Subject: Mobile laser therapy stand with three scanning heads

We make low-level laser equipment for physiotherapy and pain clinics and sell it through dealers. Our customers want a wheeled stand whose three red laser heads can be aimed at one area of the body from three sides and then left to run unattended. We expect to sell 150 a year at the premium end. Feel and reliability come before the last saving, though cost still counts.

Therapists wheel it from room to room. Put away, it must stay within 1.3 m high, 850 mm long and 650 mm wide with the castors turned any way, and weigh no more than 35 kg. In use the middle head must work pointing straight down, 700 mm out from the upright body, at any height from 700 to 1,000 mm above the floor. Everything is placed by hand with no more than 50 N on a handle, and stays where it is left.

Each head must deliver at least 15 mW at 635 nm and sweep its light over the skin at least once a second. The stand runs on 230 V through a detachable lead and an IEC C14 inlet, and is rated at 15 W. It must meet IEC 60601-1, including its stability tests. We need a key against unauthorised use, an emergency stop, a clear sign that the lasers are live, and a screen for the timed programs. It is wiped with disinfectant all day, and no cable may hang near the patient.

Dealers must be able to reset the arm's stiffness and replace a head's working parts on site with hand tools.

We have the usual medical-equipment supply base: moulders, foundries, sheet-metal and machine shops, tube benders, printing bureaus, coaters, cable and circuit-board assemblers, and our own assembly and test room.

# The design

**What the couch and the doorway ask**

Two demands pull against each other. The heads must work 700 mm out from the body, yet the parked stand must be under 1.3 m high and 850 mm long. The load is small: I estimate 2.7 kg for hub, side arms and three heads. At full stretch, though, arm and heads together put about 37 N m on the root: 2.7 kg at 0.84 m, 1.45 kg at 0.63 m and 2.7 kg at 0.21 m.

**An arm that folds into the column**

A one-piece arm needs at least 735 mm from a root set 35 mm behind the column's front. With the root at 930 mm it would stand 1,665 mm high when parked upright. Hanging, it would end 195 mm above the floor, with no room for the heads.

So the boom has two links of 426 mm. The first hangs down in a slot in the column and the second runs back up, leaning 8 degrees forward out of it. The folded elbow ends at 930 - 426 - 28 = 476 mm, 24 mm above the deck at the slot's foot, so the links fill the room they have.

The elbow opens to 158 degrees, which gives 2 x 426 x sin 79° = 836 mm of reach. At 735 mm out from the root, the hub's tilt axis can stand 398 mm above or below 930 mm. The middle aperture is 187 mm below that axis, so it covers 345 to 1,141 mm.

**Balancing two links that lean independently**

Friction alone could hold 37 N m, but lifting would then take twice that, about 88 N at the hub. Motors would add drives, brakes and a new hazard to a stand that is set once per treatment. I balance the weight with gas springs and leave friction only the remainder.

Springs for the second link need a reference that stays upright. If they hung on the first link, their lift would change whenever that link moved. A tie rod beside the first link therefore keeps a rocker on the elbow pin upright, and the second link's springs pull from that rocker.

- Root: two springs of about 260 N on a 44 mm lever give up to 23 N m. The first link, with everything beyond it acting at the elbow, asks about 23 N m when level.
- Elbow: two traction springs of about 340 N on a 20 mm crank give up to 13.6 N m, against about 14 N m. An M3 screw moves the crank pin 2 mm either way, which trims the lift by 10 %.

The root springs pass centre and hold the boom stowed.

**Joints that hold without creeping**

Each friction joint has one or two phenolic washers, pressed by disc springs and clear of paint. At the root the springs give 1,020 N. With two faces, a friction of 0.3 and a mean radius of 16.8 mm, that holds 10.3 N m.

| Joint | Holds new (worn in), N m | Worst demand, N m |
|---|---|---|
| Root | 10.3 (9.3) | 7.7 |
| Elbow | 7.1 (6.4) | 6.1 |
| Hub tilt | 6.6 (5.9) | 5.7 |
| Hub swivel | 2.3 (2.1) | 1.6 |
| Shoulder | 4.6 | 1.5 |
| Arm swing | 3.2 | 1.1 |
| Wrist | 2.2 | 0.3 |
| Fork swivel | 1.3 | 0.1 |
| Head tilt | 0.5 | 0.05 |

The demands, and the friction of 0.3, are estimates still to be tested. Where a moving face could drag a nut round, a keyed washer or pad stands between them. Hardened pins in arc grooves end the travel, except at the shoulders, where a tail on the knuckle meets the ends of a window in the drum.

**Three heads on one hub**

The middle head sits in the hub itself. The other two hang on bent side arms, each with shoulder, swing, wrist, fork swivel and head tilt. Goosenecks would be simpler, but they spring back after aiming and give no defined end of travel to protect the leads.

The hub handle is a bent aluminium tube, 10 mm with a 1 mm wall, glued into a collar under the drum. Its bar stands 300 mm from the tilt axis. Tube and collar weigh about 105 g, less than a short solid loop, because the tilt joint has little to spare. To lift the hub without tilting it, the hand takes the tube close to the drum. With the boom folded, the tube meets the console after about 95 of the hub's 120 degrees, so the boom is drawn out before the hub is tilted right up.

**Turning a line of light**

Turning the whole laser would need slip rings. I keep the diode still and turn only a 6 mm rod lens, which spreads the beam into a line. The lens sits in a hollow brass spindle on two 8 x 16 x 5 bearings, and the beam passes through its 5 mm bore. That puts the motor 15 mm to one side, behind a 28:32 gear pair. A 100 rpm gearmotor turns the line at 87.5 rpm. Its 0.03 N m has only bearing drag and a very light spindle to move. An 18 mW diode behind coated optics that pass 97 % delivers 17.5 mW.

**A narrow foot under a light tower**

Four legs of 20 mm aluminium lap under a base plate and carry 125 mm locking castors. All four stems stand 215 mm from the centre line. Four posts carry the pedestal's deck, and two 10 mm uprights joined by cross plates carry the boom. The plastic covers carry no load.

This foot is my main compromise. Legs within the width of the folded arms would trip fewer people. But with stems 181 mm out in front and 156 mm behind, and the wheels turned inward, the tipping line would pass 133 mm from the column's middle. A sideways push at the console's top would tip the stand at 294 N x 0.133 / 1.15 = 34 N, and the standard's 15 % push is 44 N. With all stems 215 mm out the line passes at 183 mm, and the stand holds up to 294 N x 0.183 / 1.15 = 47 N. That costs some room for feet, and whether the legs trip people must still be tried with therapists. The boom, though, rises past 1.5 m, the highest point at which the standard pushes, and there the stand still tips at 294 N x 0.183 / 1.5 = 36 N. Stems that could hold that would break the width limit, so the boom carries a no-pushing sign on each side of its second link, and this risk stays open. End stops that keep boom and hub below 0.183 / 0.15 = 1.22 m would remove it, and the brief needs the tilt axis only 1,187 mm up. A fixed stop at each joint can't do that: with the first link raised far enough for that height, the second can still swing upright to about 1.32 m. Stops that link the joints must be worked out before release.

**Making 150 a year**

Most structural parts are 6061-T6, milled from plate or laser-cut from sheet, because the volume doesn't repay casting dies. Pockets and windows take out weight. Column and pedestal covers are 3 mm flame-retardant ABS, cut and bent hot, which keeps them to single-curved walls. The hollow head shells and console wings are sintered PA12, with open sides to let the powder out. The hub handle's collar is sintered too. Pins and small pivots are turned.

Castors, gas springs, disc springs, bearings, bushes, motors, diodes, lenses, touchscreen, switches and power supply are bought.

**Power, leads and the stop chain**

Mains stays in the pedestal, in a 50 W medical supply. Only 12 V goes up the column. Key switch and stop button are in series with motors and lasers, so either cuts all powered movement and all laser light. A red lamp above the screen shares the lasers' switched rail.

Three six-core leads run inside both links and down the neck. They cross the root on its axis and pass round the rocker's hub at the elbow. Each parts at a 3.1 mm connector, slim enough for the neck's 9 mm bore and the arms' 3.5 mm sleeves, so a ready-tested lead goes in whole.

**Assembly and service**

Scanners, heads and arms are built first, then the boom on the bench with its leads inside. The boom enters the column with its cross plate before liner, covers and console close it. Inlays sit on peelable tape over the pivot screws. Root springs come off with shoulder screws, but the elbow springs need the second link opened.

**Check against the brief**

- Height 1,158 mm, length about 780 mm and width about 643 mm, over the pedals of castors turned outward, against 1,300, 850 and 650 mm: met.
- Mass 29.9 kg against 35 kg: met.
- Reach 801 mm from the column's front; 345 to 1,141 mm aperture height at 700 mm out, against 700 to 1,000 mm: met.
- Three heads on one area: with shoulders at 28, wrists at -3 and heads at 84 degrees, the side beams meet the middle one about 214 mm below its aperture: met by calculation.
- Hand force: estimated 9 N to swivel the hub, 22 N to tilt it from plumb and 45 N to draw it out; to be tested. With the hub 700 mm out, an upward pull on it takes up to (10.3 + 7.7) / 0.735 = 24 N to turn the root alone and (7.1 + 6.1) / 0.31 = 43 N to turn the elbow alone; moving both at once is to be tested. Raising the hub to 60 degrees from plumb must also lift its weight, 4.4 N m more. With a bar 162 mm from the tilt axis that would take about 68 N; at 300 mm it takes 37 N, and (6.6 + 5.7) / 0.3 = 41 N in the worst pose: met by calculation. With the front stems 60 mm farther back, the stand itself would tip at about 48 N as the boom is drawn out, and at about 46 N in the elbow's last 15 degrees, where it can tip before the boom gives way. Where the stems stand, all the weight but that of the front legs and castors has 60 mm more lever. With the pull 1.1 m up, that adds 256 N x 0.06 / 1.1 = 14 N, so the stand tips at 60 N or more. A tilted hub can carry the bar 0.1 m higher, where that falls to 55 N.
- Staying put: to be tested. Worn in, hub tilt has only 0.2 N m in hand and the elbow 0.3 N m, so both must be reset as they wear. If one root spring goes flat, about 11.5 N m is lost against 10.3 N m of friction, and at the elbow 6.8 N m against 6.4 N m worn in, so a level link sinks: more springs must share each load.
- Unattended running and reliability: not shown. The timed programs aren't in the model yet, and the lives of motors, gas springs and flexing leads are still to be worked out.
- Light 17.5 mW against 15 mW, and 87.5 rpm against 60 rpm: met by calculation.
- Rating 15 W at 230 V, C14 inlet: the 12 V side draws about 17 W with all three motors stalled, and less when they turn freely, but the supply's own loss comes on top. The controller must cut off a stalled motor; the normal draw is to be tested.
- IEC 60601-1: sideways push at the console 47 N against 44 N with the weight on the centre line, a thin margin that 10 mm of offset would use up, so the arms' worst pose is to be calculated and tested; on the raised boom missed, 36 N against 44 N, hence its no-pushing signs and the need for linked end stops; electrical safety and the other stability tests to be tested.
- Key, stop, emission lamp and screen: met.
- No hanging cable: met. Disinfectant resistance: to be tested.
- Service on site: the stiffness of the boom and hub joints is reset from outside, met. Changing a head's scanner is to be tested: it comes out with its face plate, or with the hub's nose, but the lead behind it has little slack and may have to be longer.
- Cost: not costed.

design.py (build123d, millimetres) builds the pieces and their assembly, and ends with product, the parts list, where each made piece names the folder of its shop programs. Its other words: bodies: what moves as one, the first standing still; joins: how the copies of a body hold; joints: a tree, each at 0 in the pose drawn; stops: copies that meet at the end of a range; loops: pins that close a linkage; couples: gears, screws, belts and cables; cables: drawn only; order: each copy with the way it comes from, and how far; show: about six seconds of the product at work; yearly: how many are made in a year; spec: the ratings, loads, sizes and flows of such a product; drives: what moves each axis; tools: tool points with their payload. Part 1 of 4:

FILE: design.py
"""Mobile three-head scanning laser stand: tower on castors, folding boom, hub with two side arms."""
from functools import cache
from math import acos, atan2, cos, degrees, dist, log, pi, radians, sin, sqrt, tan

from build123d import *


# ---------------------------------------------------------------- castors, legs and base
WHEEL_D, WHEEL_FACE_D, TYRE_W, CASTOR_W = 125, 100, 20, 70
CASTOR_H, TRAIL = 146, 32
CASTOR_STEM, CASTOR_STEM_L = 16, 17  # M16 stem
PEDAL_AT = (54, -32)
FRONT_CASTOR, REAR_CASTOR = (-391, 215), (177, 215)
LEG_T, LEG_TIP_R, LEG_EDGE_R, LEG_RAIL, WINDOW_R = 20, 36, 3, 13, 6
FRONT_ROOT, REAR_ROOT = ((-111, 113), (-129, 22)), ((113, 62), (44, 113))
FRONT_WINDOWS, REAR_WINDOWS, RUNG_SKEW = ((35, 84), (100, 152), (168, 220), (236, 284)), ((35, 74), (90, 129)), 10
CAP_D, CAP_T = 51, 1
TONGUE_T, FIT = 9, 0.2  # half laps under the base plate
FRONT_TONGUE = ((-140, 40), (-122, 104), (-52, 80, 8), (-52, 16, 8), (-98, 16, 8))
REAR_TONGUE = ((52, 120), (105, 120), (105, 36, 8), (52, 36, 8))
FRONT_POST, REAR_POST = (-80, 68), (82, 48)
LEG_BOLTS = {"front": ((-106, 42), (-66, 32)), "rear": ((62, 62), (70, 84))}
SUPPLY_SIZE, SUPPLY_HOLES = (99, 82, 30), [(x, y) for x in (-37, 37) for y in (-31, 31)]  # its maker lets a screw enter 2 at most
SUPPLY_STEP, TERMINAL_Y, TERMINAL_PITCH, TERMINAL_Z = 17, -14.25, 9.5, 17  # its row of five screw terminals
EARTH_AT, EARTH_TAG_T, LOCK_WASHER, BAND_PINS = (10, -72), 1.6, (4.3, 8, 0.5), ((0, -108), (0, 108))
BASE_TOP = CASTOR_H + LEG_T

# ---------------------------------------------------------------- pedestal
PED_HALF, PED_FRONT, PED_REAR, PED_BOW, BOW_R, PED_R = 104, -104, 109, 27, 300, 22
COVER_T, COVER_PLAY = 3, 0.3
BAND_H, BAND_OUT, BAND_EDGE_R, BAND_LEDGE = 14, 11, 8, 6
MID_Z, MID_H, MID_OUT, MID_CHAMFER, MID_T = 428, 24, 3, 9, 12
MID_TOP = MID_Z + MID_H
POST_W, POST_T, POST_OFF, POST_L = 32, 20, 8, MID_TOP - MID_T - BASE_TOP
SHELL_Z, SHELL_HOLE = BASE_TOP + BAND_LEDGE, 5.5
SHELL_WINDOW, SHELL_SEAM = (76, 216), 0.4  # the shell closes above and below its rear window, so that the door laps it all round
SHELL_H = MID_TOP - MID_T - COVER_PLAY - SHELL_Z
DOOR_W, DOOR_H, DOOR_T, DOOR_Z = 124, 246, 2, 304  # service door
DOOR_SCREWS = [(y, z) for y in (-REAR_POST[1], REAR_POST[1]) for z in (-100, 100)]
INLET_Z, INLET_CUT, INLET_SCREWS, DOOR_EARTH = -40, (27.5, 47.5), (-20, 20), (-24, 5)  # IEC 60320 C14 inlet with switch and two fuses

# ---------------------------------------------------------------- column and top deck
COL_X, COL_Y, COL_R, JAMB_X, RETURN_X, SLOT_HALF = 93, 87, 6, -99, -68, 55
DECK_Z, DECK_T, DECK_EDGE_R, GROOVE, GROOVE_LEAD_IN = 995, 22, 8, 3, 0.8
DECK_TOP, COL_H = DECK_Z + DECK_T, DECK_Z - MID_TOP
COVER_H = COL_H + 2 * (GROOVE - COVER_PLAY)
RETURN_Y, PANEL_HALF, KEY_Z, PANEL_SCREWS = 45, 70, 170, (-240, -80, 80, 240)  # rear panel with the key, screwed over the covers
STOP_AT, SWITCH_HOLE, BRACKET, BRACKET_SCREWS = (45, 940), 22.4, (80, 40, 13), (-33.5, 33.5)  # stop button in the right flank, 22 mm hole to IEC 60947-5-1
STRIP_W, STRIP_H, STRIP_R, STRIP_T, STRIP_AT = 50, 362, 14, 0.5, (4, 722)
UPRIGHT_Y, UPRIGHT_T, UPRIGHT_X, UPRIGHT_SCREWS = 57, 10, (-66, COL_X - COVER_T), (-50, -5, 40)
CROSS_X, CROSS_T, CROSS_H, CROSS_Z, CROSS_PITCH = -10, 15, 100, (525, 922), 70
LINER_T, LINER_SCREW_Y = 1.5, 40
REST_AT, REST, REST_POST, REST_SLOPE, REST_SCREWS = (-38, 35), (30, 20, 4), (12, 48), 15, ((23, -5), (23, 5))  # white buffer at the slot's foot: length, width and foot; its post
DECK_HALF, DECK_FRONT, DECK_NOTCH, HANDLE_END, HANDLE_BAR = 97, -105, (-94, 46), 242, 24
POWER_HOLE, GROMMET_D, POWER_D, LOOP_D, POWER_OFF, LOOP_OFF = (35, 44), 12, 4.5, 1.8, 2.5, 2
LEAD_HOLE, LEAD_HOLE_D = (-40, -46), 16  # lets the leads' plugs through

# ---------------------------------------------------------------- console
SLOPE, CONSOLE_TOP, CONSOLE_L, CONSOLE_HALF, BEZEL_T = 32, (-96, 1149), 200, 132, 11
NOSE_DEPTH, TAIL_DEPTH, BELLY, KNEE, CONSOLE_STEP = 32, 29, (-37, 1052), (-88, 1092), 2
RIB_Y, RIB_T, RIB_R, CHEEK_T, CHEEK_SPIGOT, SKIN = 79, 8, 12, 6, 4, 2.5
CHEEK_NOTCHES, RIB_EDGE_R, CHEEK_EDGE_R = ((-97, 1099), (-38, 1050)), 1.5, 3
LAMP_AT, LAMP_D, LAMP_L, LAMP_PANEL = (-87, 0), 8, 18, 5  # emission lamp above the screen
CONSOLE_TIES, RIB_FEET, BEZEL_SCREWS = ((18, -17), (95, -32), (182, -15)), (-68, 22), (12, 188)
SCREEN, SCREEN_VIEW = (150, 235, 7), (137, 218)  # 10.1 inch
GASKET_T, GASKET_GAP = 2, 1.3  # foam, squeezed by 35 %
BOARD_AT, BOARD_SIZE, BOARD_T, STANDOFF = (20, -16), (60, 92), 1.6, 8
BOARD_HOLES = [(x, y) for x in (-26, 26) for y in (-38, 38)]
PLUGS = {"left": (-22, -22), "centre": (-22, 0), "right": (-22, 22), "power": (10, 40), "loop": (-4, 40), "screen": (24, -20), "lamp": (-16, 41)}
LOOP_PITCH = 2.5  # JST XH, three ways: the loop of stop button and key switch takes the outer two

# ---------------------------------------------------------------- boom
ROOT_AT, LINK_L, STOW = (-64, 930), 426, 8
ROOT_RANGE, ELBOW_RANGE, TILT_RANGE = 120, 150, 120
LINK_R, LINK_TIP_R, LINK_HALF, ROOT_R, WAIST = 28, 17, 25, 25, ((-18, -58), (-28, -85))
LINK_EDGE_R, SIDE_EDGE_R = 2, 3
BOOM_WASHER_D, BOOM_WASHER_T, SIDE_T, LINK_BACK = 48, 1.5, 15, 43
SIDE_Y = LINK_HALF + BOOM_WASHER_T
PIN_D, PIN_HEAD, PIN_FLATS, PIN_HEAD_T, NUT_POCKET, BUSH_L = 12, 24, 20, 3, 11, 10
STACK_GUIDE = 25.5  # the nut's pocket guides the disc springs by their rims
BOOM_STOP = (8, 19, 60)  # stop pin: diameter, radius, angle
# A tie rod beside the first link keeps a rocker on the elbow pin upright. Springs from that rocker balance the second link by its lean from plumb, whatever the root does.
TIE, TIE_T, TIE_W, TIE_PIN, TIE_EYE_R, ROOT_SLOT = (36, -55), 8, 10, 8, 8, 10.4  # radius and angle of the rod's pins at root and elbow
CRANK, LEAN_RANGE = (20, 84), (-41, 112)  # radius and angle of the springs' pin on the rocker; how far the second link leans forward
CRANK_D, CRANK_HALF, CRANK_END, CRANK_END_R = 10, 14.7, 25, 8  # that pin's middle and half its length; the end of its arm
TRIM_SCREW, TRIM_FROM = (3, 16), 11  # moves that pin 2 in or out, and so the springs' lift by 10 % each way
ROCKER_R, ROCKER_HALF, ROCKER_ROOM, ROCKER_BUSH_L, FLANGE_T = 10, 7.5, 15, 12, 1
ROCKER_HUB = ROCKER_ROOM - FLANGE_T - FIT
ROOT_LEVER, LUG_R, LUG_HALF, ROOT_ANCHOR, ELBOW_ANCHOR = (44, -98), 7, 15, (2, -195), (6, 220)  # gas springs, two at each joint; those at the root pass centre and hold the boom stowed
PUSH_SPRING, PULL_SPRING = (145, 80, 15, 105), (195, 50, 19, 132)  # at root and elbow: shortest length, stroke, tube diameter and length
PUSH_Y, PULL_Y, GAS_PIN, GAS_ROD, GAS_END, GAS_EYE_T, SLEEVE_L, SPACER_L = 18, 10.2, 6, 6, 18, 5, 15, 5.5
WEB_T, WEB_Z, WEB_SCREWS = 3, (-300, -125), (-285, -212.5, -140)
ROOT_SCREWS = [(y, z) for y in (-16, 16) for z in (-16, 16)]
ROOT_DOWELS, ROOT_DOWEL = ((0, 18), (0, -32)), (6, 20, 12)  # they hold the boom plumb in its slot: diameter, length, depth in the block
LINK_WALL, LINK_TIES, LAND, LAND_Y = 5, ((14, 244), (-11, 325)), (208, 252), 13
CHANNEL_DEEP, SIDE_CLAMPS, LINK_CLAMP, LEAD_GUIDES = 7, ((19.5, -115), (19.5, -290)), (-4, 244), ((-17, 40, ROCKER_ROOM), (-12.5, 214, LAND_Y))
CLAMP, CLAMP_SCREWS, GUIDE = (21, 8, 4), (-7, 7), (3, 16, 6)  # lead clamp; guide pin: diameter, length, depth
INLAY_T, INLAY_BORDER, INLAY_PLAY, INLAY_SEAM = 1, 3, 0.15, 170
SIGN_R, SIGN_Z = 12, 330  # no-pushing sign on each side of the second link
GRIP_Z, GRIP_L, GRIP_OUT, GRIP_T, GRIP_BASE = 3, 92, 36, 10, (28, 6)
GRIP_SCREWS = [(y, z) for y in (-10, 10) for z in (20, 68)]
TILT_STOP, TILT_BUSH, PAD_T = (6, 9.9, 50), (8.02, 10, 15), 5
TILT_NUT, TILT_NUT_Y, KEY_HOLE = (6, 10, 5.2, 1.8), -14.2, 6  # the tilt screw runs free to a captive lock nut, and is set by a key through the right inlay

# ---------------------------------------------------------------- hub
TILT, SWIVEL, SWIVEL_RANGE = 35, -10, 90
TONGUE_HALF, NECK_TOP_R, NECK_R, NECK_BASE, WASHER_T = 8, 15, 30, -61, 1
NECK_FLAT, NECK_COLLAR = 22, 8
NECK_WAY, NECK_ROOF, NECK_LIP_R, NECK_LIP_X = (5, 3.2), -9, 6, 10.8  # slot for the leads: half width and corner, its roof, and the round that they slide over
SPIGOT_D, SPIGOT_END, SPIGOT_BORE, SPIGOT_DEPTH, SPIGOT_FLAT, SWIVEL_STOP = 16, -90.5, 9, 62.5, 7, (5, 18, 0)
SWIVEL_BUSH, SWIVEL_KEY = (16.02, 18, 8), (44, 2)  # bush and keyed steel washer
SWIVEL_NUT = (32, 7, 4, 6)  # round nut DIN 1816: diameter, height, and diameter and depth of its four pin holes
DRUM_R, DRUM_TOP, DRUM_BOTTOM, DRUM_CHAMFER, DRUM_BORE, DRUM_ROOF = 38, -62, -130, 8, 58, 8
SHOULDER_Y, SHOULDER_Z, EAR_R, FRONT_EAR, REAR_EAR = 53, -112, 12, (-26, -13), (12, 20)
KNOB_D, KNOB_L, KNOB_FACE_D, KNOB_NOSE, KNOB_CUP = 34, 23, 25, 19, (16.5, 13.5)
AXLE_D, AXLE_L, AXLE_HEAD, AXLE_KEY, PAD_R = 8, 60, (22, 3), (3, 10, 8), 9.7  # shoulder pin; its key pin: diameter, length, radius
TAIL_L, TAIL_HALF, TAIL_X, WINDOW_X, WINDOW_Z = 27, 5, (-4, 3), (-7.2, 9.6), (-13, 20)  # the knuckle's tail, and its window in the drum
ARM_PLUG, ARM_PLUG_AT = (3.1, 8, 2.5), (3, 10, -98)  # diameter, length and mated depth: slim enough for every sleeve and bore on a lead's way
LOOP_T, LOOP_HALF, LOOP_END, LOOP_EDGE_R = 15, 55, -46, 2
LOOP_TUBE, LOOP_X, LOOP_SOCKET = (10, 1, 30, 47), -267, 22  # the handle's tube: diameter, wall, bend radius and half width; its bar, 300 from the tilt axis; depth of its sockets
NOSE_TOP, NOSE_END, NOSE_FLANGE = DRUM_BOTTOM - LOOP_T, -163, 8
NOSE_SCREWS = [(33.5 * cos(radians(a)), 33.5 * sin(radians(a))) for a in (45, 135, 225, 315)]

# ---------------------------------------------------------------- side arms, forks and heads
SHOULDER_RANGE, SWING_RANGE, WRIST_RANGE, TWIST_RANGE, HEAD_RANGE = (-25, 45), (-30, 30), (-30, 40), (-90, 90), (10, 130)
POSE = {"right": dict(turn=0, shoulder=28, swing=-2, wrist=-3, twist=0, head=84),
        "left": dict(turn=180, shoulder=28, swing=6, wrist=21, twist=10, head=52)}
KNUCKLE_R, KNUCKLE_L, SWING_R = 11, 46, 16
ARM_HALF, ARM_TOP, ARM_ROOT, ARM_BEND, ARM_ANGLE, ARM_DROP, ARM_WAIST, TIP_R, ARM_EDGE_R = 16, 17, -19, (144, 3), 70, 112, 14, 10.5, 2
TOP_CAP, CAP_THICK, WRIST_SLOT = (58, 28), 2, 16
ARM_WALL, ARM_WEB, FORK_RIM, FORK_WEB, FORK_BORE = 3.7, (-6, -4), 3.5, 2.5, (14, 15)  # hollows under the inlays; the bar's bores: diameter, and where they end
EYE_HALF, COLLAR, FORK_TOP, STEM_D, STEM_END = 5, (11.5, 16), 17, 8, 32
EYE_WAY, EYE_FLOOR, EYE_STEP, EYE_LIP_R, EYE_LIP_Z = (1.8, 1.6), 4.2, 4.5, 3, -7  # slot for the lead: half width and corner, its floor and step, and the rounds that it slides over
FORK_HALF, FORK_LEG, FORK_T, FORK_BAR, FORK_ROOF, HEAD_PIVOT = 48, 10, 22, 22, 6, (85, -28)
HEAD_BACK, HEAD_FRONT, HEAD_SECTIONS, HEAD_BOSS_D = -44, 34, ((34, 21), (35.5, 21), (33, 18)), 26
FACE_T, FACE_SCREWS = 3, [(x, y) for x in (-22, 22) for y in (-9.5, 9.5)]
SWING_STOP, WRIST_STOP = (5, 10.5, 180), (4, 6.6, 205)
TWIST_STOP, HEAD_STOP = (4, 7.4, 90), (4, 9.6, 60)
TWIST_BUSH, TWIST_KEY, STEM_FLAT = (8.02, 9, 5), (17.6, 1), 3.4  # bush and keyed steel washer
SMALL_SINK, SWING_SINK = 13, 16.5  # counterbores for the disc springs
HEAD_FLANGE, HEAD_FLATS, HEAD_STUB, HEAD_SLEEVE, BOND = (19, 2), 16, (12, 11), (10, 12, 15), 0.15  # the head's two pivots
LEAD_D, LEAD_X, LEAD_Z, ARM_LEAD, LEAD_SLEEVE = 2.4, 6.5, 7.3, (9, 6), (3.5, 4.5, 17)  # a rubber sleeve lines each bore where the lead flexes
FORK_BUSH_X, FORK_BUSH_L = 31, 4  # a rubber bush holds it clear of the edges of the fork's bore

# ---------------------------------------------------------------- pivots and end stops
# Shoulder screws: diameter and length of the ground shoulder, thread and its length, diameter and height of the head
PIVOT = dict(lever=(6, 6, 5, 9.5, 10, 4.5), anchor=(6, 60, 5, 9.5, 10, 4.5), tilt=(8, 30, 6, 9, 13, 3), swing=(8, 16, 6, 11, 13, 5.5),
             wrist=(6, 18, 5, 8, 10, 2.5), head=(6, 7, 5, 8, 10, 2.5))
# Stacks of disc springs: outside, bore, thickness and free height of one disc, discs nested, sets in series, fitted height
STACK = dict(boom=(25, 12.2, 1, 1.8, 1, 5, 7), elbow=(25, 12.2, 0.9, 1.6, 1, 5, 6), tilt=(20, 8.2, 0.9, 1.5, 1, 3, 3.15), swivel=(31.5, 16.3, 0.8, 1.85, 1, 5, 8.6),
             shoulder=(16, 8.2, 0.9, 1.25, 1, 3, 3), swing=(16, 8.2, 0.9, 1.25, 1, 3, 3), wrist=(12.5, 6.2, 0.7, 1, 1, 3, 2.4),
             twist=(16, 8.2, 0.6, 1.05, 1, 3, 2.4), head=(12.5, 6.2, 0.5, 0.85, 1, 3, 1.8))
FITTED = {joint: stack[-1] for joint, stack in STACK.items()}
THRUST_L = PIVOT["wrist"][1] - 2 * (EYE_HALF + WASHER_T) - FITTED["wrist"]
# Each stop but the shoulder's is a hardened pin in an arc groove. Taken as cantilevers, the pins of swing, wrist and twist bring their seats to yield
# with about 85 N on a head, the others with over 150 N; the boom gives way under half of the former.
STOP_L = dict(boom=20, tilt=24, swivel=16, swing=16, wrist=12, twist=10, head=16)
REACH = dict(boom=6.5, tilt=10, swivel=6.5, swing=6, wrist=4, twist=2.5, head=6.5)  # how far it stands in its groove
DEEP = {joint: reach + 0.5 for joint, reach in REACH.items()}

# ---------------------------------------------------------------- scanner
BARREL_D, BARREL_L, APERTURE, BARREL_GROOVE = 32, 24, 11, (8, 0.9, 0.5)
MODULE, SPINDLE_TEETH, MOTOR_TEETH, GEAR_Z, GEAR_W = 0.5, 32, 28, -10, 4
MOTOR_X, MOTOR_Z, CARRIER_DECK, CARRIER_END = MODULE * (SPINDLE_TEETH + MOTOR_TEETH) / 2, -14, -12.2, -24
BEARING, BEARING_FIT = (8, 16, 5), 0.006  # 688 ZZ on a k5 seat
SPINDLE_HEAD, SPINDLE_FLAT, ROD_LENS, WINDOW = (10.4, 8.8), 3.4, (6, 10, 14.5), (12.9, 1.5, 21)
BACKLASH, MOTOR_SHAFT, SPINDLE_SEAT = 0.05, (3, 1, 0.04), (BEARING[0], SPINDLE_FLAT, 0.06)  # gear bores: diameter, axis to flat, play
DIODE, DIODE_BOSS_R, SCANNER_SCREWS = (12, 30), 9, ((-8.5, -8.5), (-8.5, 8.5))
SCANNER_PINS, SCANNER_PIN, MOTOR_BOSS, MOTOR_SOCKET = ((0, -12.2), (0, 12.2)), (2.5, 14, 6), 4, (0, -6.6, -31.2)  # dowels: diameter, length, depth in the barrel
BOOT, BOOT_AT, DIODE_PLUG_AT = (4.4, 8), (4, -12, -58), (9, 11, -52)  # where a lead splits for motor and diode
FLAT_PLUG_L, FLAT_PLUG_IN, MOTOR_PLUG_W, DIODE_PLUG_W = 7, 3, 9.2, 4.2  # 1.25 mm pitch, six ways and two

# ---------------------------------------------------------------- standard sizes
PITCH = {1.6: 0.35, 2.5: 0.45, 3: 0.5, 4: 0.7, 5: 0.8, 6: 1, 8: 1.25, 10: 1.5, 16: 2, 22: 1.5}
CLEAR = {1.6: 1.8, 2.5: 2.9, 3: 3.4, 4: 4.5, 5: 5.5, 6: 6.6, 8: 9}
CAP_HEADS = {1.6: (3, 1.5), 2.5: (4.5, 2), 3: (5.5, 2.5), 4: (7, 3), 5: (8.5, 4), 6: (10, 5), 8: (13, 6)}
BUTTON_HEADS = {3: (5.7, 1.65, 2), 4: (7.6, 2.2, 2.5), 6: (10.5, 3.3, 4), 8: (14, 4.4, 5)}
PRESS, SLIDE, LEAD_IN, SQUEEZE = 0.02, 0.04, 0.5, 0.2
PX, NX, PY, NY, UP, DOWN = (1, 0, 0), (-1, 0, 0), (0, 1, 0), (0, -1, 0), (0, 0, 1), (0, 0, -1)
LOW, HIGH = (Align.CENTER, Align.CENTER, Align.MIN), (Align.CENTER, Align.CENTER, Align.MAX)
CUT, KEEP = Mode.SUBTRACT, Mode.INTERSECT
LEFT, RIGHT = -1, 1


# ================================================================ sketches and features
def polar(r, angle, about=(0, 0)):
    return about[0] + r * cos(radians(angle)), about[1] + r * sin(radians(angle))


def on(point, way):
    return Plane(point, z_dir=way).location


def outline(*corners):
    """A closed outline through corners (u, v) or (u, v, radius)."""
    with BuildSketch() as sketch:
        Polygon(*[c[:2] for c in corners], align=None)
        for u, v, r in (c for c in corners if len(c) == 3):
            fillet(sketch.vertices().sort_by_distance((u, v, 0))[0], r)
    return sketch.sketch


def window(u0, u1, v0, v1, r=0):
    return outline(*[(u, v, r) if r else (u, v) for u, v in ((u0, v0), (u1, v0), (u1, v1), (u0, v1))])


def disc(at, r):
    with BuildSketch() as sketch:
        with Locations(at):
            Circle(r)
    return sketch.sketch


def grown(sketch, by, kind=Kind.ARC):
    return Sketch([Face(sketch.face().outer_wire().offset_2d(by, kind))])


def rounded(sketch, r, where=lambda corner: True):
    """The sketch with some or all of its corners rounded."""
    face = sketch.face()
    return Sketch([face.fillet_2d(r, [v for v in face.vertices() if where(Vector(v))])])


def tangent(point, centre, r, hand):
    """Where a line from point touches the circle, on its left (1) or right (-1) as seen from the centre."""
    return polar(r, degrees(atan2(point[1] - centre[1], point[0] - centre[0]) + hand * acos(r / dist(point, centre))), centre)


def flank(r, far, small):
    """The angle between the line of centres of two circles and the normal of their common tangent."""
    return degrees(acos((r - small) / far))


def lever(r, at, small):
    """The outline round a circle on the origin and a smaller one."""
    way, lean = degrees(atan2(at[1], at[0])), flank(r, dist((0, 0), at), small)
    corners = polar(r, way - lean), polar(small, way - lean, at), polar(small, way + lean, at), polar(r, way + lean)
    return outline(*corners) + [disc((0, 0), r), disc(at, small)]


def stop_groove(stop, first, last):
    """The arc groove in which a stop pin travels from one angle to the other."""
    d, r, angle = stop
    play = degrees(0.14 / r)
    with BuildSketch() as sketch:
        with BuildLine() as path:
            CenterArc((0, 0), r, angle + first + play, last - first - 2 * play)
        SlotArc(path.edge(), d + 0.3)
    return sketch.sketch


def prism(sketch, start, end, plane=Plane.XY, mode=Mode.ADD):
    extrude(plane.offset(start) * sketch, amount=end - start, dir=plane.z_dir, mode=mode)


def turned(*profile, mode=Mode.ADD):
    """A body of revolution about Z from (radius, z) corners."""
    revolve((Plane.XZ * outline(*profile)).faces(), Axis.Z, mode=mode)


def drill(places, d, depth, way=DOWN):
    with Locations(*[on(p, way) for p in places]):
        Cylinder(d / 2, depth, align=LOW, mode=CUT)


def tap(places, m, depth, way=DOWN):
    """A blind thread, with its core hole two pitches deeper."""
    drill(places, m, depth, way)
    drill(places, round(m - PITCH[m] + 0.001, 1 if m > 3 else 2), depth + 2 * PITCH[m], way)


def seat(places, d, depth, way=DOWN):
    """A reamed bore with a lead-in."""
    drill(places, d, depth, way)
    with Locations(*[on(p, way) for p in places]):
        Cone(d / 2 + LEAD_IN, d / 2, LEAD_IN, align=LOW, mode=CUT)


def lip(centre, sweep, r, way, up):
    """Rounds an edge in a slot along z: the slot's section is turned about centre, from its open side toward +z."""
    (half, corner), section = way, Plane(centre, x_dir=up, z_dir=UP)
    revolve((section * window(r, 3 * r, -half, half, corner)).faces(), Axis(centre, section.y_dir * -sweep), abs(sweep), mode=CUT)


def at_z(places, z):
    return [(x, y, z) for x, y in places]


def both(places):
    return [(x, side * y) for x, y in places for side in (LEFT, RIGHT)]


def level(part, axis, value):
    """The edges that lie in one plane."""
    return [e for e in part.edges() if all(abs(tuple(e @ t)["XYZ".index(axis)] - value) < 1e-4 for t in (0, 0.3, 0.6))]


def flat(sketch, thickness):
    with BuildPart() as piece:
        prism(sketch, 0, thickness)
    return piece.part


# ================================================================ base
def base_outline():
    (front_x, half), (rear_x, rear_y), (side_x, _) = FRONT_ROOT[0], *REAR_ROOT
    return outline((-133, 0, 100), (front_x, -half), (side_x, -half), (rear_x, -rear_y), (rear_x, rear_y), (side_x, half), (front_x, half))


def pedestal_corners():
    return [(PED_REAR, PED_HALF, PED_R), (PED_FRONT, PED_HALF, PED_R), (PED_FRONT - PED_BOW, 0, BOW_R), (PED_FRONT, -PED_HALF, PED_R), (PED_REAR, -PED_HALF, PED_R)]


def pedestal_outline(by=0):
    return grown(outline(*pedestal_corners()), by) if by else outline(*pedestal_corners())


def leg_place(castor, root, side=RIGHT):
    """Origin on the castor's stem, x toward the base plate."""
    middle = Vector(*root[0]) / 2 + Vector(*root[1]) / 2 - Vector(*castor)
    return Pos(castor[0], side * castor[1]) * Rot(0, 0, side * degrees(atan2(middle.Y, middle.X)))


def leg_outline(castor, root):
    touch = tangent(root[0], castor, LEG_TIP_R, 1), tangent(root[1], castor, LEG_TIP_R, -1)
    beyond = [tuple(r + (r - t) / 8 for r, t in zip(*pair)) for pair in zip(root, touch)]
    return disc(castor, LEG_TIP_R) + outline(touch[0], beyond[0], beyond[1], touch[1])


def lap_outline(tongue):
    """A leg's tongue, blended into the face that butts against the base plate."""
    base, sides = grown(base_outline(), FIT, Kind.INTERSECTION), outline(*tongue).face().outer_wire()
    return rounded(grown(outline(*tongue), 12) - base + outline(*tongue), 3.2, lambda v: sides.distance_to(v) < 1e-3 and base.face().outer_wire().distance_to(v) < 1e-3) & base


def leg(castor, root, windows, skew, tongue, bolts):
    """A right-hand leg, under side on z = 0."""
    own, lean = leg_place(castor, root).inverse(), 60 * tan(radians(skew))
    plan = own * leg_outline(castor, root)
    with BuildPart() as piece:
        prism(plan, 0, LEG_T)
        fillet([e for z in (0, LEG_T) for e in level(piece, "Z", z) if e.distance_to((0, 0, z)) < LEG_TIP_R + 1], LEG_EDGE_R)
        for near, far in windows:
            rungs = outline((near + lean * (near > 40), -60), (far + lean, -60), (far - lean, 60), (near - lean * (near > 40), 60))
            prism(rounded(rungs & grown(plan, -LEG_RAIL), WINDOW_R), 0, LEG_T, mode=CUT)
        chamfer([e for w in piece.faces().filter_by(Plane.XY).sort_by(Axis.Z)[-1].inner_wires() for e in w.edges()], 2)
        prism(own * grown(base_outline(), FIT, Kind.INTERSECTION), 0, LEG_T, mode=CUT)
        prism(own * lap_outline(tongue), 0, TONGUE_T)
        drill([(0, 0, LEG_T)], CAP_D + 2 * INLAY_PLAY, CAP_T)
        drill([(0, 0, LEG_T)], CASTOR_STEM, LEG_T)
        drill([(own * Pos(p)).position for p in at_z(bolts, TONGUE_T)], CLEAR[8], TONGUE_T)
    return piece.part


@cache
def make_right_front_leg():
    return leg(FRONT_CASTOR, FRONT_ROOT, FRONT_WINDOWS, -RUNG_SKEW, FRONT_TONGUE, [FRONT_POST, *LEG_BOLTS["front"]])


def make_left_front_leg():
    return mirror(make_right_front_leg(), Plane.XZ)


@cache
def make_right_rear_leg():
    return leg(REAR_CASTOR, REAR_ROOT, REAR_WINDOWS, 0, REAR_TONGUE, [REAR_POST, *LEG_BOLTS["rear"]])


def make_left_rear_leg():
    return mirror(make_right_rear_leg(), Plane.XZ)


def make_leg_cap():
    return flat(disc((0, 0), CAP_D / 2), CAP_T)


def make_base_plate():
    with BuildPart() as plate:
        prism(base_outline(), 0, LEG_T)
        for tongue in (FRONT_TONGUE, REAR_TONGUE):
            pocket = grown(lap_outline(tongue), FIT)
            prism(pocket, 0, TONGUE_T, mode=CUT)
            prism(pocket.mirror(Plane.XZ), 0, TONGUE_T, mode=CUT)
        drill(at_z(both([FRONT_POST, REAR_POST]), LEG_T), CLEAR[8], LEG_T)
        drill(at_z(both(LEG_BOLTS["front"] + LEG_BOLTS["rear"]), LEG_T), 8, LEG_T)
        drill(at_z(SUPPLY_HOLES, LEG_T), CLEAR[3], LEG_T)
        drill(at_z(SUPPLY_HOLES, 0), 6.5, LEG_T - 10.5, UP)
        drill(at_z(BAND_PINS, LEG_T), 4 - PRESS, 8)
        tap([(*EARTH_AT, LEG_T)], 4, 10)
    return plate.part


# ================================================================ pedestal
def make_lower_band():
    with BuildPart() as band:
        prism(pedestal_outline(BAND_OUT), 0, BAND_H)
        fillet(level(band, "Z", BAND_H), BAND_EDGE_R)
        prism(pedestal_outline(-COVER_T), 0, BAND_H, mode=CUT)
        prism(pedestal_outline(COVER_PLAY), BAND_LEDGE, BAND_H, mode=CUT)
        drill(at_z(BAND_PINS, 0), 4.2, 5, UP)
    return band.part


def make_post():
    with BuildPart() as post:
        prism(window(-POST_OFF, POST_W - POST_OFF, -POST_T / 2, POST_T / 2), 0, POST_L)
        tap([(0, 0, 0)], 8, 18, UP)
        tap([(0, 0, POST_L)], 8, 18)
        tap([(POST_W - POST_OFF, 0, DOOR_Z + z - BASE_TOP) for z in {z for _, z in DOOR_SCREWS}], 4, 10, NX)
    return post.part


def make_pedestal_shell():
    with BuildPart() as shell:
        prism(pedestal_outline() - pedestal_outline(-COVER_T), 0, SHELL_H)
        prism(window(0, PED_REAR + 1, -SHELL_SEAM / 2, SHELL_SEAM / 2), 0, SHELL_H, mode=CUT)
        with Locations((PED_REAR, 0, DOOR_Z - SHELL_Z)):
            Box(4 * COVER_T, *SHELL_WINDOW, mode=CUT)
        drill([(PED_REAR, y, DOOR_Z + z - SHELL_Z) for y, z in DOOR_SCREWS], SHELL_HOLE, COVER_T, NX)
    return shell.part


def make_service_door():
    with BuildPart() as door:
        with BuildSketch():
            RectangleRounded(DOOR_W, DOOR_H, 8)
            with Locations(*DOOR_SCREWS, DOOR_EARTH):
                Circle(CLEAR[4] / 2, mode=CUT)
            with Locations((0, INLET_Z)):
                RectangleRounded(*INLET_CUT, 1, mode=CUT)
            with Locations(*[(y, INLET_Z) for y in INLET_SCREWS]):
                Circle(CLEAR[3] / 2, mode=CUT)
            with Locations((0, 78), (0, -90)), GridLocations(0, 8, 1, 4):  # vents
                SlotOverall(56, 3, mode=CUT)
        extrude(amount=DOOR_T)
    return door.part


def cover_corners():
    """The outer face of the right column cover, from the slot's return round to the one under the rear panel."""
    return [(RETURN_X, SLOT_HALF), (JAMB_X, SLOT_HALF, COL_R), (-COL_X, COL_Y, COL_R), (COL_X, COL_Y, COL_R), (COL_X, RETURN_Y)]


def cover_section(play=0):
    body = outline(*cover_corners()[1:4], (COL_X, 0), (0, 0), (0, SLOT_HALF))
    ring = (grown(body, play) if play else body) - grown(body, -COVER_T - play)
    return ring - window(RETURN_X, COL_X - 20, -10, SLOT_HALF + 10) - window(0, COL_X + 10, -10, RETURN_Y)


def cover_grooves(play=COVER_PLAY):
    ends = (RETURN_X, SLOT_HALF + COVER_T / 2), (COL_X - COVER_T / 2, RETURN_Y)
    groove = cover_section(play) + [disc(end, COVER_T / 2 + play) for end in ends]
    return groove + groove.moved(Rot(180, 0, 0))


def upright_screws():
    return both([(x, UPRIGHT_Y + UPRIGHT_T / 2) for x in UPRIGHT_SCREWS])


def make_mid_deck():
    with BuildPart() as deck:
        prism(pedestal_outline(MID_OUT), 0, MID_H)
        chamfer(level(deck, "Z", MID_H), MID_CHAMFER)
        prism(pedestal_outline(COVER_PLAY), 0, MID_H - MID_T, mode=CUT)
        prism(cover_grooves(), MID_H - GROOVE, MID_H, mode=CUT)
        drill(at_z(both([FRONT_POST, REAR_POST]), MID_H), CLEAR[8], MID_H)
        drill(at_z(upright_screws(), MID_H), CLEAR[5], MID_H)
        seat([(POWER_HOLE[0], 0, MID_H)], GROMMET_D, MID_H)
        drill([(REST_AT[0] + x, REST_AT[1] + y, MID_H) for x, y in REST_SCREWS], 4, MID_H)
    return deck.part


def make_boom_rest():
    """The stowed boom leans on its slope with the right side plate; origin in the foot of its front face."""
    (length, width, foot), (thick, high), lean = REST, REST_POST, tan(radians(REST_SLOPE))
    x, z = polar(LINK_R, -REST_SLOPE, (ROOT_AT[0] - REST_AT[0], ROOT_AT[1] - LINK_L - MID_TOP))
    with BuildPart() as rest:
        prism(outline((0, 0), (length, 0), (length, foot), (thick, foot, 3.2), (thick, high, 3), (x + (high - z) * lean, high), (0, z - x / lean)), -width / 2, width / 2, Plane.XZ)
        drill(at_z(REST_SCREWS, foot), CLEAR[4], foot)
    return rest.part


# ================================================================ column
def cross_screws():
    return [(CROSS_X + CROSS_T / 2, z + k * CROSS_PITCH / 2 - MID_TOP) for z in CROSS_Z for k in (-1, 1)]


def make_upright():
    """Lies in the XZ plane; the same piece stands on both sides."""
    with BuildPart() as upright:
        prism(window(*UPRIGHT_X, 0, COL_H), -UPRIGHT_T / 2, UPRIGHT_T / 2, Plane.XZ)
        for z in range(3):  # windows behind the liner
            prism(window(16, 74, 30 + 168 * z, 177 + 168 * z, 8), -UPRIGHT_T, UPRIGHT_T, Plane.XZ, CUT)
        drill([(x, -UPRIGHT_T / 2, z) for x, z in cross_screws()], CLEAR[6], UPRIGHT_T, PY)
        tap([(x, 0, 0) for x in UPRIGHT_SCREWS], 5, 15, UP)
        tap([(x, 0, COL_H) for x in UPRIGHT_SCREWS], 5, 15)
        tap([(UPRIGHT_X[1], 0, COL_H / 2 + z) for z in PANEL_SCREWS], 4, 11.5, NX)
        drill([(STOP_AT[0] + x, -UPRIGHT_T / 2, STOP_AT[1] - MID_TOP) for x in BRACKET_SCREWS], 4, UPRIGHT_T, PY)
    return upright.part


def make_cross_plate():
    rise = ROOT_AT[1] - CROSS_Z[1]
    with BuildPart() as plate:
        prism(window(-UPRIGHT_Y, UPRIGHT_Y, -CROSS_H / 2, CROSS_H / 2), 0, CROSS_T, Plane.YZ)
        drill([(CROSS_T, y, rise + z) for y, z in ROOT_SCREWS], CLEAR[6], CROSS_T, NX)
        drill([(CROSS_T, y, rise + z) for y, z in ROOT_SCREWS], 11, 6.5, NX)
        drill([(CROSS_T, y, rise + z) for y, z in ROOT_DOWELS], ROOT_DOWEL[0] + PRESS, CROSS_T, NX)
        drill([(CROSS_T, y, 0) for y in (-LINER_SCREW_Y, LINER_SCREW_Y)], 4, CROSS_T, NX)
        for side in (LEFT, RIGHT):
            tap([(CROSS_T / 2, side * UPRIGHT_Y, k * CROSS_PITCH / 2) for k in (-1, 1)], 6, 14, (0, -side, 0))
    return plate.part


def make_slot_liner():
    with BuildPart() as liner:
        with BuildSketch():
            Rectangle(2 * UPRIGHT_Y - 1, COL_H - 1)
            with GridLocations(2 * LINER_SCREW_Y, CROSS_Z[1] - CROSS_Z[0], 2, 2):
                Circle(CLEAR[4] / 2, mode=CUT)
        extrude(amount=LINER_T)
    return liner.part


def panel_screws():
    return [(side * (UPRIGHT_Y + UPRIGHT_T / 2), z) for side in (LEFT, RIGHT) for z in PANEL_SCREWS]


def make_column_cover():
    """Drawn on the right; it stands upside down on the left."""
    with BuildPart() as cover:
        prism(cover_section(), -COVER_H / 2, COVER_H / 2)
        drill([(COL_X, y, z) for y, z in panel_screws()], SHELL_HOLE, COVER_T, NX)
    return cover.part


def make_switch_cover():
    with BuildPart() as cover:
        add(make_column_cover())
        drill([(STOP_AT[0], COL_Y, STOP_AT[1] - MID_TOP - COL_H / 2)], SWITCH_HOLE, COVER_T, NY)
    return cover.part


BRACKET_H, BRACKET_SINK = COL_Y - COVER_T - UPRIGHT_Y - UPRIGHT_T, 6


def make_stop_bracket():
    """Bridges the upright's window behind the cover, and takes the blow on the stop button; its face on z = 0."""
    length, width, foot = BRACKET
    with BuildPart() as bracket:
        Box(length, width, BRACKET_H, align=HIGH)
        prism(window(foot - length / 2, length / 2 - foot, -width, width), -BRACKET_H, -COVER_T, mode=CUT)
        drill([(0, 0, 0)], SWITCH_HOLE, COVER_T)
        drill([(x, 0, 0) for x in BRACKET_SCREWS], CLEAR[4], BRACKET_H)
        drill([(x, 0, 0) for x in BRACKET_SCREWS], 7.6, BRACKET_SINK)
    return bracket.part


def make_rear_panel():
    with BuildPart() as panel:
        with BuildSketch():
            RectangleRounded(2 * PANEL_HALF, COL_H - 1, 4)
            with Locations(*panel_screws()):
                Circle(CLEAR[4] / 2, mode=CUT)
            with Locations((0, KEY_Z)):
                Circle(SWITCH_HOLE / 2, mode=CUT)
            with Locations((0, KEY_Z + 11)):
                Rectangle(3.4, 4, mode=CUT)
        extrude(amount=COVER_T)
    return panel.part


def make_side_strip():
    return flat(window(-STRIP_W / 2, STRIP_W / 2, -STRIP_H / 2, STRIP_H / 2, STRIP_R), STRIP_T)


def board_holes():
    return [(BOARD_AT[0] + x, BOARD_AT[1] + y) for x, y in BOARD_HOLES]


def make_top_deck():
    notch_x, notch_y = DECK_NOTCH
    half = [(HANDLE_END, DECK_HALF - 5, 36), (110, DECK_HALF - 5, 12), (98, DECK_HALF, 12), (80, DECK_HALF, 12), (72, DECK_HALF - 3, 12),
            (-74, DECK_HALF - 3, 12), (-82, DECK_HALF, 12), (DECK_FRONT, DECK_HALF, 14), (DECK_FRONT, notch_y + 10, 12), (notch_x, notch_y, 10)]
    with BuildPart() as deck:
        prism(outline(*half, *[(x, -y, r) for x, y, r in reversed(half)]), 0, DECK_T)
        prism(window(COL_X + 12, HANDLE_END - HANDLE_BAR, HANDLE_BAR + 5 - DECK_HALF, DECK_HALF - HANDLE_BAR - 5, 16), 0, DECK_T, mode=CUT)
        fillet(level(deck, "Z", 0) + level(deck, "Z", DECK_T), DECK_EDGE_R)
        prism(cover_grooves(), 0, GROOVE, mode=CUT)
        extrude(cover_grooves(COVER_PLAY + GROOVE_LEAD_IN).faces(), GROOVE_LEAD_IN, dir=UP, taper=45, mode=CUT)
        prism(window(12, 80, -50, 50, 10), 0, 12, mode=CUT)  # lightening pocket
        drill(at_z(upright_screws(), DECK_T), CLEAR[5], DECK_T)
        drill(at_z(upright_screws(), DECK_T), 9.5, 10)
        feet = both([(x, RIB_Y + RIB_T / 2) for x in RIB_FEET])
        drill(at_z(feet, DECK_T), CLEAR[4], DECK_T)
        drill(at_z(feet, 0), 7.6, 10, UP)
        tap(at_z(board_holes(), DECK_T), 3, 7)
        seat([(*POWER_HOLE, DECK_T)], GROMMET_D, DECK_T)
        seat([(*LEAD_HOLE, DECK_T)], LEAD_HOLE_D, DECK_T)
    return deck.part


# ================================================================ console
def sloped(along, above=0):
    """x and z of a place on the console: along the screen from its top edge, and above it."""
    return polar(above, 90 - SLOPE, polar(along, -SLOPE, CONSOLE_TOP))


def cheek_outline(top=0):
    with BuildSketch() as sketch:
        with BuildLine():
            Polyline(sloped(0, -NOSE_DEPTH), sloped(0, top), sloped(CONSOLE_L, top), sloped(CONSOLE_L, -TAIL_DEPTH))
            ThreePointArc(sloped(CONSOLE_L, -TAIL_DEPTH), BELLY, sloped(0, -NOSE_DEPTH))
        make_face()
        fillet(sketch.vertices().sort_by(Axis.X)[0], 12)
    return sketch.sketch


RIB_FRONT = (sloped(0), sloped(0, -NOSE_DEPTH), KNEE, (KNEE[0], DECK_TOP))
SOUND_SLOTS, SOUND_PITCH, SOUND_SLOT = 13, 8, (16, 3)
HEEL_L = (sloped(CONSOLE_L)[1] - DECK_TOP) / cos(radians(SLOPE))


def console_ties(y):
    return [(x, y, z) for x, z in (sloped(*tie) for tie in CONSOLE_TIES)]


def apron_corners(by=CONSOLE_STEP, run_out=-COVER_PLAY):
    """A line so far behind the ribs' front edge, from the bezel down to the deck."""
    ways = [(Vector(b) - Vector(a)).normalized() for a, b in zip(RIB_FRONT, RIB_FRONT[1:])]
    corners = []
    for at, u, v, r in zip(RIB_FRONT, [ways[0], *ways], [*ways, ways[-1]], (0, RIB_R - by, RIB_R + by, 0)):
        p = Vector(at) + Vector(0, 0, by).cross(u + v) / (1 + u.dot(v)) + (Vector() if r else u * (run_out if corners else -run_out))
        corners.append((p.X, p.Y, r) if r else (p.X, p.Y))
    return corners


def apron_section(play=0, run_out=-COVER_PLAY):
    return outline(*apron_corners(CONSOLE_STEP - play, run_out), *apron_corners(CONSOLE_STEP + COVER_T + play, run_out)[::-1])


def make_console_apron():
    """The dark sheet between the ribs, held in their grooves."""
    return flat(apron_section(), 2 * (RIB_Y + GROOVE - COVER_PLAY))


def make_console_heel():
    with BuildPart() as heel:
        prism(window(COVER_PLAY, HEEL_L + 1, COVER_PLAY - RIB_Y - GROOVE, RIB_Y + GROOVE - COVER_PLAY), 0, COVER_T)
        with BuildSketch():  # slots for the buzzer's sound
            with Locations((HEEL_L / 2, 0)), GridLocations(0, SOUND_PITCH, 1, SOUND_SLOTS):
                SlotOverall(*SOUND_SLOT)
        extrude(amount=COVER_T, mode=CUT)
    return heel.part


@cache
def make_left_rib():
    inward, middle = (-sin(radians(SLOPE)), 0, -cos(radians(SLOPE))), -RIB_Y - RIB_T / 2
    top, nose, knee, toe = RIB_FRONT
    near, far = CONSOLE_L - CONSOLE_STEP + COVER_PLAY, CONSOLE_L - CONSOLE_STEP - COVER_T - COVER_PLAY
    with BuildPart() as rib:
        prism(outline(top, (*nose, RIB_R), (*knee, RIB_R), toe, sloped(CONSOLE_L, -HEEL_L), sloped(CONSOLE_L)), RIB_Y, RIB_Y + RIB_T, Plane.XZ)
        fillet([e for y in (-RIB_Y, -RIB_Y - RIB_T) for e in level(rib, "Y", y) if e.center().X < knee[0] + 1], RIB_EDGE_R)
        prism(apron_section(COVER_PLAY, 5), RIB_Y, RIB_Y + GROOVE, Plane.XZ, CUT)
        prism(outline(sloped(near, 5), sloped(far, 5), sloped(far, -HEEL_L - 10), sloped(near, -HEEL_L - 10)), RIB_Y, RIB_Y + GROOVE, Plane.XZ, CUT)
        drill(console_ties(-RIB_Y), CLEAR[4], RIB_T, NY)
        drill(console_ties(-RIB_Y), 7.6, GROOVE, NY)
        tap([(x, middle, DECK_TOP) for x in RIB_FEET], 4, 10, UP)
        tap([(x, middle, z) for x, z in map(sloped, BEZEL_SCREWS)], 4, 8, inward)
    return rib.part


def make_right_rib():
    return mirror(make_left_rib(), Plane.XZ)


def wing_outline(wall=0):
    return grown(cheek_outline(20), -CONSOLE_STEP - wall) & grown(cheek_outline(), -wall) if wall else grown(cheek_outline(20), -CONSOLE_STEP) & cheek_outline()

def wing(side):
    """The dark shell between a rib and its cheek."""
    inner, outer = -side * (RIB_Y + RIB_T), -side * (CONSOLE_HALF - CHEEK_T)
    with BuildPart() as shell:
        prism(wing_outline(), inner, outer, Plane.XZ)
        prism(wing_outline(SKIN), inner - side * SKIN, outer, Plane.XZ, CUT)
        with Locations(*[on(p, (0, side, 0)) for p in console_ties(-inner)]):
            Cylinder(5, abs(outer - inner) - CHEEK_SPIGOT, align=LOW)
        drill(console_ties(-inner), CLEAR[4], CONSOLE_HALF, (0, side, 0))
    return shell.part


@cache
def make_left_wing():
    return wing(LEFT)


def make_right_wing():
    return mirror(make_left_wing(), Plane.XZ)


@cache
def make_left_cheek():
    inner = CONSOLE_HALF - CHEEK_T
    with BuildPart() as cheek:
        prism(cheek_outline(), inner, CONSOLE_HALF, Plane.XZ)
        fillet(level(cheek, "Y", -CONSOLE_HALF), CHEEK_EDGE_R)
        for notch in CHEEK_NOTCHES:
            prism(disc(notch, 3.5), inner, CONSOLE_HALF, Plane.XZ, CUT)
        prism(wing_outline(SKIN + COVER_PLAY), inner - CHEEK_SPIGOT, inner, Plane.XZ)
        tap(console_ties(CHEEK_SPIGOT - inner), 4, 6.6, NY)
    return cheek.part


def make_right_cheek():
    return mirror(make_left_cheek(), Plane.XZ)


def bezel_screws():
    return both([(u - CONSOLE_L / 2, RIB_Y + RIB_T / 2) for u in BEZEL_SCREWS])


def make_bezel():
    with BuildPart() as bezel:
        Box(CONSOLE_L, 2 * CONSOLE_HALF, BEZEL_T, align=LOW)
        chamfer(level(bezel, "Z", BEZEL_T), 1)
        prism(view_outline(), 0, BEZEL_T, mode=CUT)
        chamfer(bezel.faces().sort_by(Axis.Z)[-1].inner_wires()[0].edges(), 2)
        prism(grown(screen_outline(), COVER_PLAY), 0, SCREEN[2] + GASKET_GAP, mode=CUT)
        drill(at_z(bezel_screws(), BEZEL_T), CLEAR[4], BEZEL_T)
        drill(at_z(bezel_screws(), BEZEL_T), 8.5, 5)
        drill([(*LAMP_AT, BEZEL_T)], LAMP_D + 0.2, BEZEL_T)
        drill([(*LAMP_AT, 0)], 17, BEZEL_T - LAMP_PANEL, UP)
    return bezel.part


def screen_outline():
    return window(-SCREEN[0] / 2, SCREEN[0] / 2, -SCREEN[1] / 2, SCREEN[1] / 2, 4)


def view_outline():
    return window(-SCREEN_VIEW[0] / 2, SCREEN_VIEW[0] / 2, -SCREEN_VIEW[1] / 2, SCREEN_VIEW[1] / 2, 4)


def make_screen_gasket():
    """Holds the glass without strain, and keeps cleaning fluid out."""
    return flat(grown(screen_outline(), -0.5) - grown(view_outline(), 0.5), GASKET_T)


def make_driver_board():
    with BuildPart() as board:
        with BuildSketch():
            Rectangle(*BOARD_SIZE)
            with Locations(*BOARD_HOLES):
                Circle(1.6, mode=CUT)
        extrude(amount=BOARD_T)
    return board.part


# ================================================================ boom
TIE_AT, CRANK_AT, LEVER_AT = polar(*TIE), polar(*CRANK), polar(*ROOT_LEVER)


def make_root_block():
    """Origin on the root axis. The tie rod swings in its slot, and a gas spring hangs on each lug."""
    back, front = CROSS_X - ROOT_AT[0], LEVER_AT[0] - LUG_R
    body = disc((0, 0), ROOT_R) + window(0, back, -ROOT_R, ROOT_R)
    lug = disc(LEVER_AT, LUG_R) + outline((front, 0), (front, LEVER_AT[1]), tangent((back, -40), LEVER_AT, LUG_R, -1), (back, -40), (back, 0))
    with BuildPart() as block:
        prism(body, -LINK_HALF, LINK_HALF, Plane.XZ)
        prism(rounded(body + lug, 2.7, lambda v: v.X < 0 and abs(v.length - ROOT_R) < 0.01 and v.Y < -1), -LUG_HALF, LUG_HALF, Plane.XZ)
        prism(window(-ROOT_SLOT / 2, ROOT_SLOT / 2, -70, 10, 5.1), -ROOT_R, 31, Plane.YZ, CUT)
        drill([(TIE_AT[0], -LUG_HALF, TIE_AT[1])], TIE_PIN - PRESS, 2 * LUG_HALF, PY)
        drill([(LEVER_AT[0], -LUG_HALF, LEVER_AT[1])], PIVOT["lever"][2], 2 * LUG_HALF, PY)
        for side in (LEFT, RIGHT):
            seat([(0, side * LINK_HALF, 0)], PIN_D + 2, LINK_HALF, (0, -side, 0))
            prism(stop_groove(BOOM_STOP, -ROOT_RANGE, 0), side * LINK_HALF, side * (LINK_HALF - DEEP["boom"]), Plane.XZ, CUT)
        tap([(back, y, z) for y, z in ROOT_SCREWS], 6, 14, NX)
        drill([(back, y, z) for y, z in ROOT_DOWELS], ROOT_DOWEL[0] - PRESS, ROOT_DOWEL[2], NX)
    return block.part


def make_tie_rod():
    with BuildPart() as rod:
        with BuildSketch():
            Rectangle(TIE_W, LINK_L, align=(Align.CENTER, Align.MAX))
            with Locations((0, 0), (0, -LINK_L)):
                Circle(TIE_EYE_R)
            fillet([v for v in vertices() if abs(abs(v.X) - TIE_W / 2) < 1e-3], 6)
        extrude(amount=TIE_T)
        seat([(0, 0, TIE_T), (0, -LINK_L, TIE_T)], TIE_PIN + 2, TIE_T)
    return rod.part


def make_rocker():
    """Origin on the elbow axis. The leads pass round its hub. The crank pin slides in the window of its upper arm, whose ends shut in the trim screw."""
    arms = lever(ROCKER_R, TIE_AT, TIE_EYE_R) + lever(ROCKER_R, polar(CRANK_END, CRANK[1]), CRANK_END_R)
    slide, (x, z) = window(TRIM_FROM, TRIM_FROM + sum(TRIM_SCREW) + 0.1, -CRANK_D / 2 - 0.05, CRANK_D / 2 + 0.05, 2.7), polar(1, CRANK[1])
    with BuildPart() as rocker:
        prism(rounded(arms, 6, lambda v: v.X > 0 and ROCKER_R + 0.01 < v.length < ROCKER_R + 3), -ROCKER_HALF, ROCKER_HALF, Plane.XZ)
        prism(disc((0, 0), ROCKER_R), -ROCKER_HUB, ROCKER_HUB, Plane.XZ)
        prism(window(TIE_AT[0] - TIE_EYE_R - 1, 40, -50, 8), -TIE_T / 2 - FIT, TIE_T / 2 + FIT, Plane.XZ, CUT)
        prism(Rot(0, 0, CRANK[1]) * slide, -ROCKER_HALF, ROCKER_HALF, Plane.XZ, CUT)
        for side in (LEFT, RIGHT):
            seat([(0, side * ROCKER_HUB, 0)], PIN_D + 2, ROCKER_HUB, (0, -side, 0))
        drill([(TIE_AT[0], -ROCKER_HALF, TIE_AT[1])], TIE_PIN - PRESS, 2 * ROCKER_HALF, PY)
        drill([(CRANK_END * x, 0, CRANK_END * z)], 3.2, CRANK_END_R, (x, 0, z))  # for the key, which comes down through the open back of the leaning link
    return rocker.part


CRANK_PIN_R = (GAS_PIN - SLIDE) / 2
CRANK_PROFILE = ((CRANK_PIN_R - LEAD_IN, CRANK_HALF), (CRANK_PIN_R, CRANK_HALF - LEAD_IN), (CRANK_PIN_R, ROCKER_HALF), (CRANK_D / 2 - 0.3, ROCKER_HALF), (CRANK_D / 2, ROCKER_HALF - 0.3))


def make_crank_pin():
    """A traction spring hangs on each end, and the trim screw runs through its middle."""
    with BuildPart() as pin:
        turned((0, CRANK_HALF), *CRANK_PROFILE, *[(r, -z) for r, z in CRANK_PROFILE[::-1]], (0, -CRANK_HALF))
        drill([(CRANK_D / 2, 0, 0)], TRIM_SCREW[0], CRANK_D, NX)
    return pin.part


BOOM_STOP_IN = STOP_L["boom"] - REACH["boom"] - BOOM_WASHER_T
BOOM_STOP_SEAT = BOOM_STOP[0] - PRESS  # flat-bottomed, so that the plate's outer face stays whole


def link_side(side):
    """One side plate of the first link; origin on the root axis."""
    inner, outer, inward, outward = side * SIDE_Y, side * (SIDE_Y + SIDE_T), (0, -side, 0), (0, side, 0)
    elbow, floor, anchor = (0, -LINK_L), side * (SIDE_Y + CHANNEL_DEEP), (ROOT_ANCHOR[0], inner, ROOT_ANCHOR[1])
    high, low = (LINK_BACK, -90), (LINK_BACK, 90 - LINK_L)
    profile = outline(tangent(high, (0, 0), LINK_R, 1), tangent(WAIST[0], (0, 0), LINK_R, -1), (*WAIST[0], 30), (*WAIST[1], 30), (-LINK_R, -LINK_L),
                      tangent(low, elbow, LINK_R, -1), (*low, 60), (*high, 60))
    channel = outline((-8, -34, 6.5), (11, -34, 6.5), (31, -90, 20), (31, -350, 6.5), (8, -350, 6.5), (8, -105, 10), (-8, -66, 10))
    with BuildPart() as plate:
        prism(profile + disc((0, 0), LINK_R) + disc(elbow, LINK_R), -inner, -outer, Plane.XZ)
        fillet(level(plate, "Y", outer), SIDE_EDGE_R)
        for span in ((-180, -110), (-385, -210)):  # lightening pockets
            prism(window(-22, 4, *span, 8), -inner, -side * (SIDE_Y + SIDE_T - 4), Plane.XZ, CUT)
        prism(channel, -inner, -floor, Plane.XZ, CUT)  # the leads lie in the left one, clear of the second link
        if side == LEFT:
            prism(window(-7, 10, -61, -38, 6.5), -inner, -outer, Plane.XZ, CUT)
            tap([(x + dx, floor, z) for x, z in SIDE_CLAMPS for dx in CLAMP_SCREWS], 3, 5, outward)
            drill([anchor], GAS_PIN + 0.1, SIDE_T, outward)
            drill([(anchor[0], outer, anchor[2])], 11, 8.5, inward)
        else:
            tap([anchor], PIVOT["anchor"][2], 11, outward)
        for z in (0, -LINK_L):
            seat([(0, inner, z)], PIN_D, SIDE_T, outward)
            x, rise = polar(*BOOM_STOP[1:])
            drill([(x, inner, z + rise)], BOOM_STOP_SEAT, BOOM_STOP_IN, outward)
            if side == LEFT:
                head = disc((0, z), PIN_HEAD / 2 + FIT) & window(-PIN_FLATS / 2 - 0.1, PIN_FLATS / 2 + 0.1, z - PIN_HEAD, z + PIN_HEAD)
                prism(head, -outer, -side * (SIDE_Y + SIDE_T - PIN_HEAD_T), Plane.XZ, CUT)
            else:
                drill([(0, outer, z)], STACK_GUIDE, NUT_POCKET, inward)
        tap([(LINK_BACK, side * (SIDE_Y + 6), z) for z in WEB_SCREWS], 4, 8.5, NX)
    return plate.part


def make_left_link_side():
    return link_side(LEFT)


def make_right_link_side():
    return link_side(RIGHT)


def make_link_web():
    with BuildPart() as web:
        prism(window(-SIDE_Y - 12, SIDE_Y + 12, *WEB_Z, 4), 0, WEB_T)
        drill([(side * (SIDE_Y + 6), z, WEB_T) for side in (LEFT, RIGHT) for z in WEB_SCREWS], CLEAR[4], WEB_T)
    return web.part


PIN_SHANK, PIN_R, PIN_THREAD = 2 * (SIDE_Y + SIDE_T) - PIN_HEAD_T - NUT_POCKET + 4, (PIN_D - 0.03) / 2, (10, 1.5, 14.8)
PIN_L = PIN_SHANK + 17
PIN_PROFILE = ((4, PIN_L), (5, PIN_L - 1), (5, PIN_SHANK), (PIN_R - LEAD_IN, PIN_SHANK), (PIN_R, PIN_SHANK - LEAD_IN), (PIN_R, 0), (PIN_HEAD / 2, 0), (PIN_HEAD / 2, -PIN_HEAD_T))
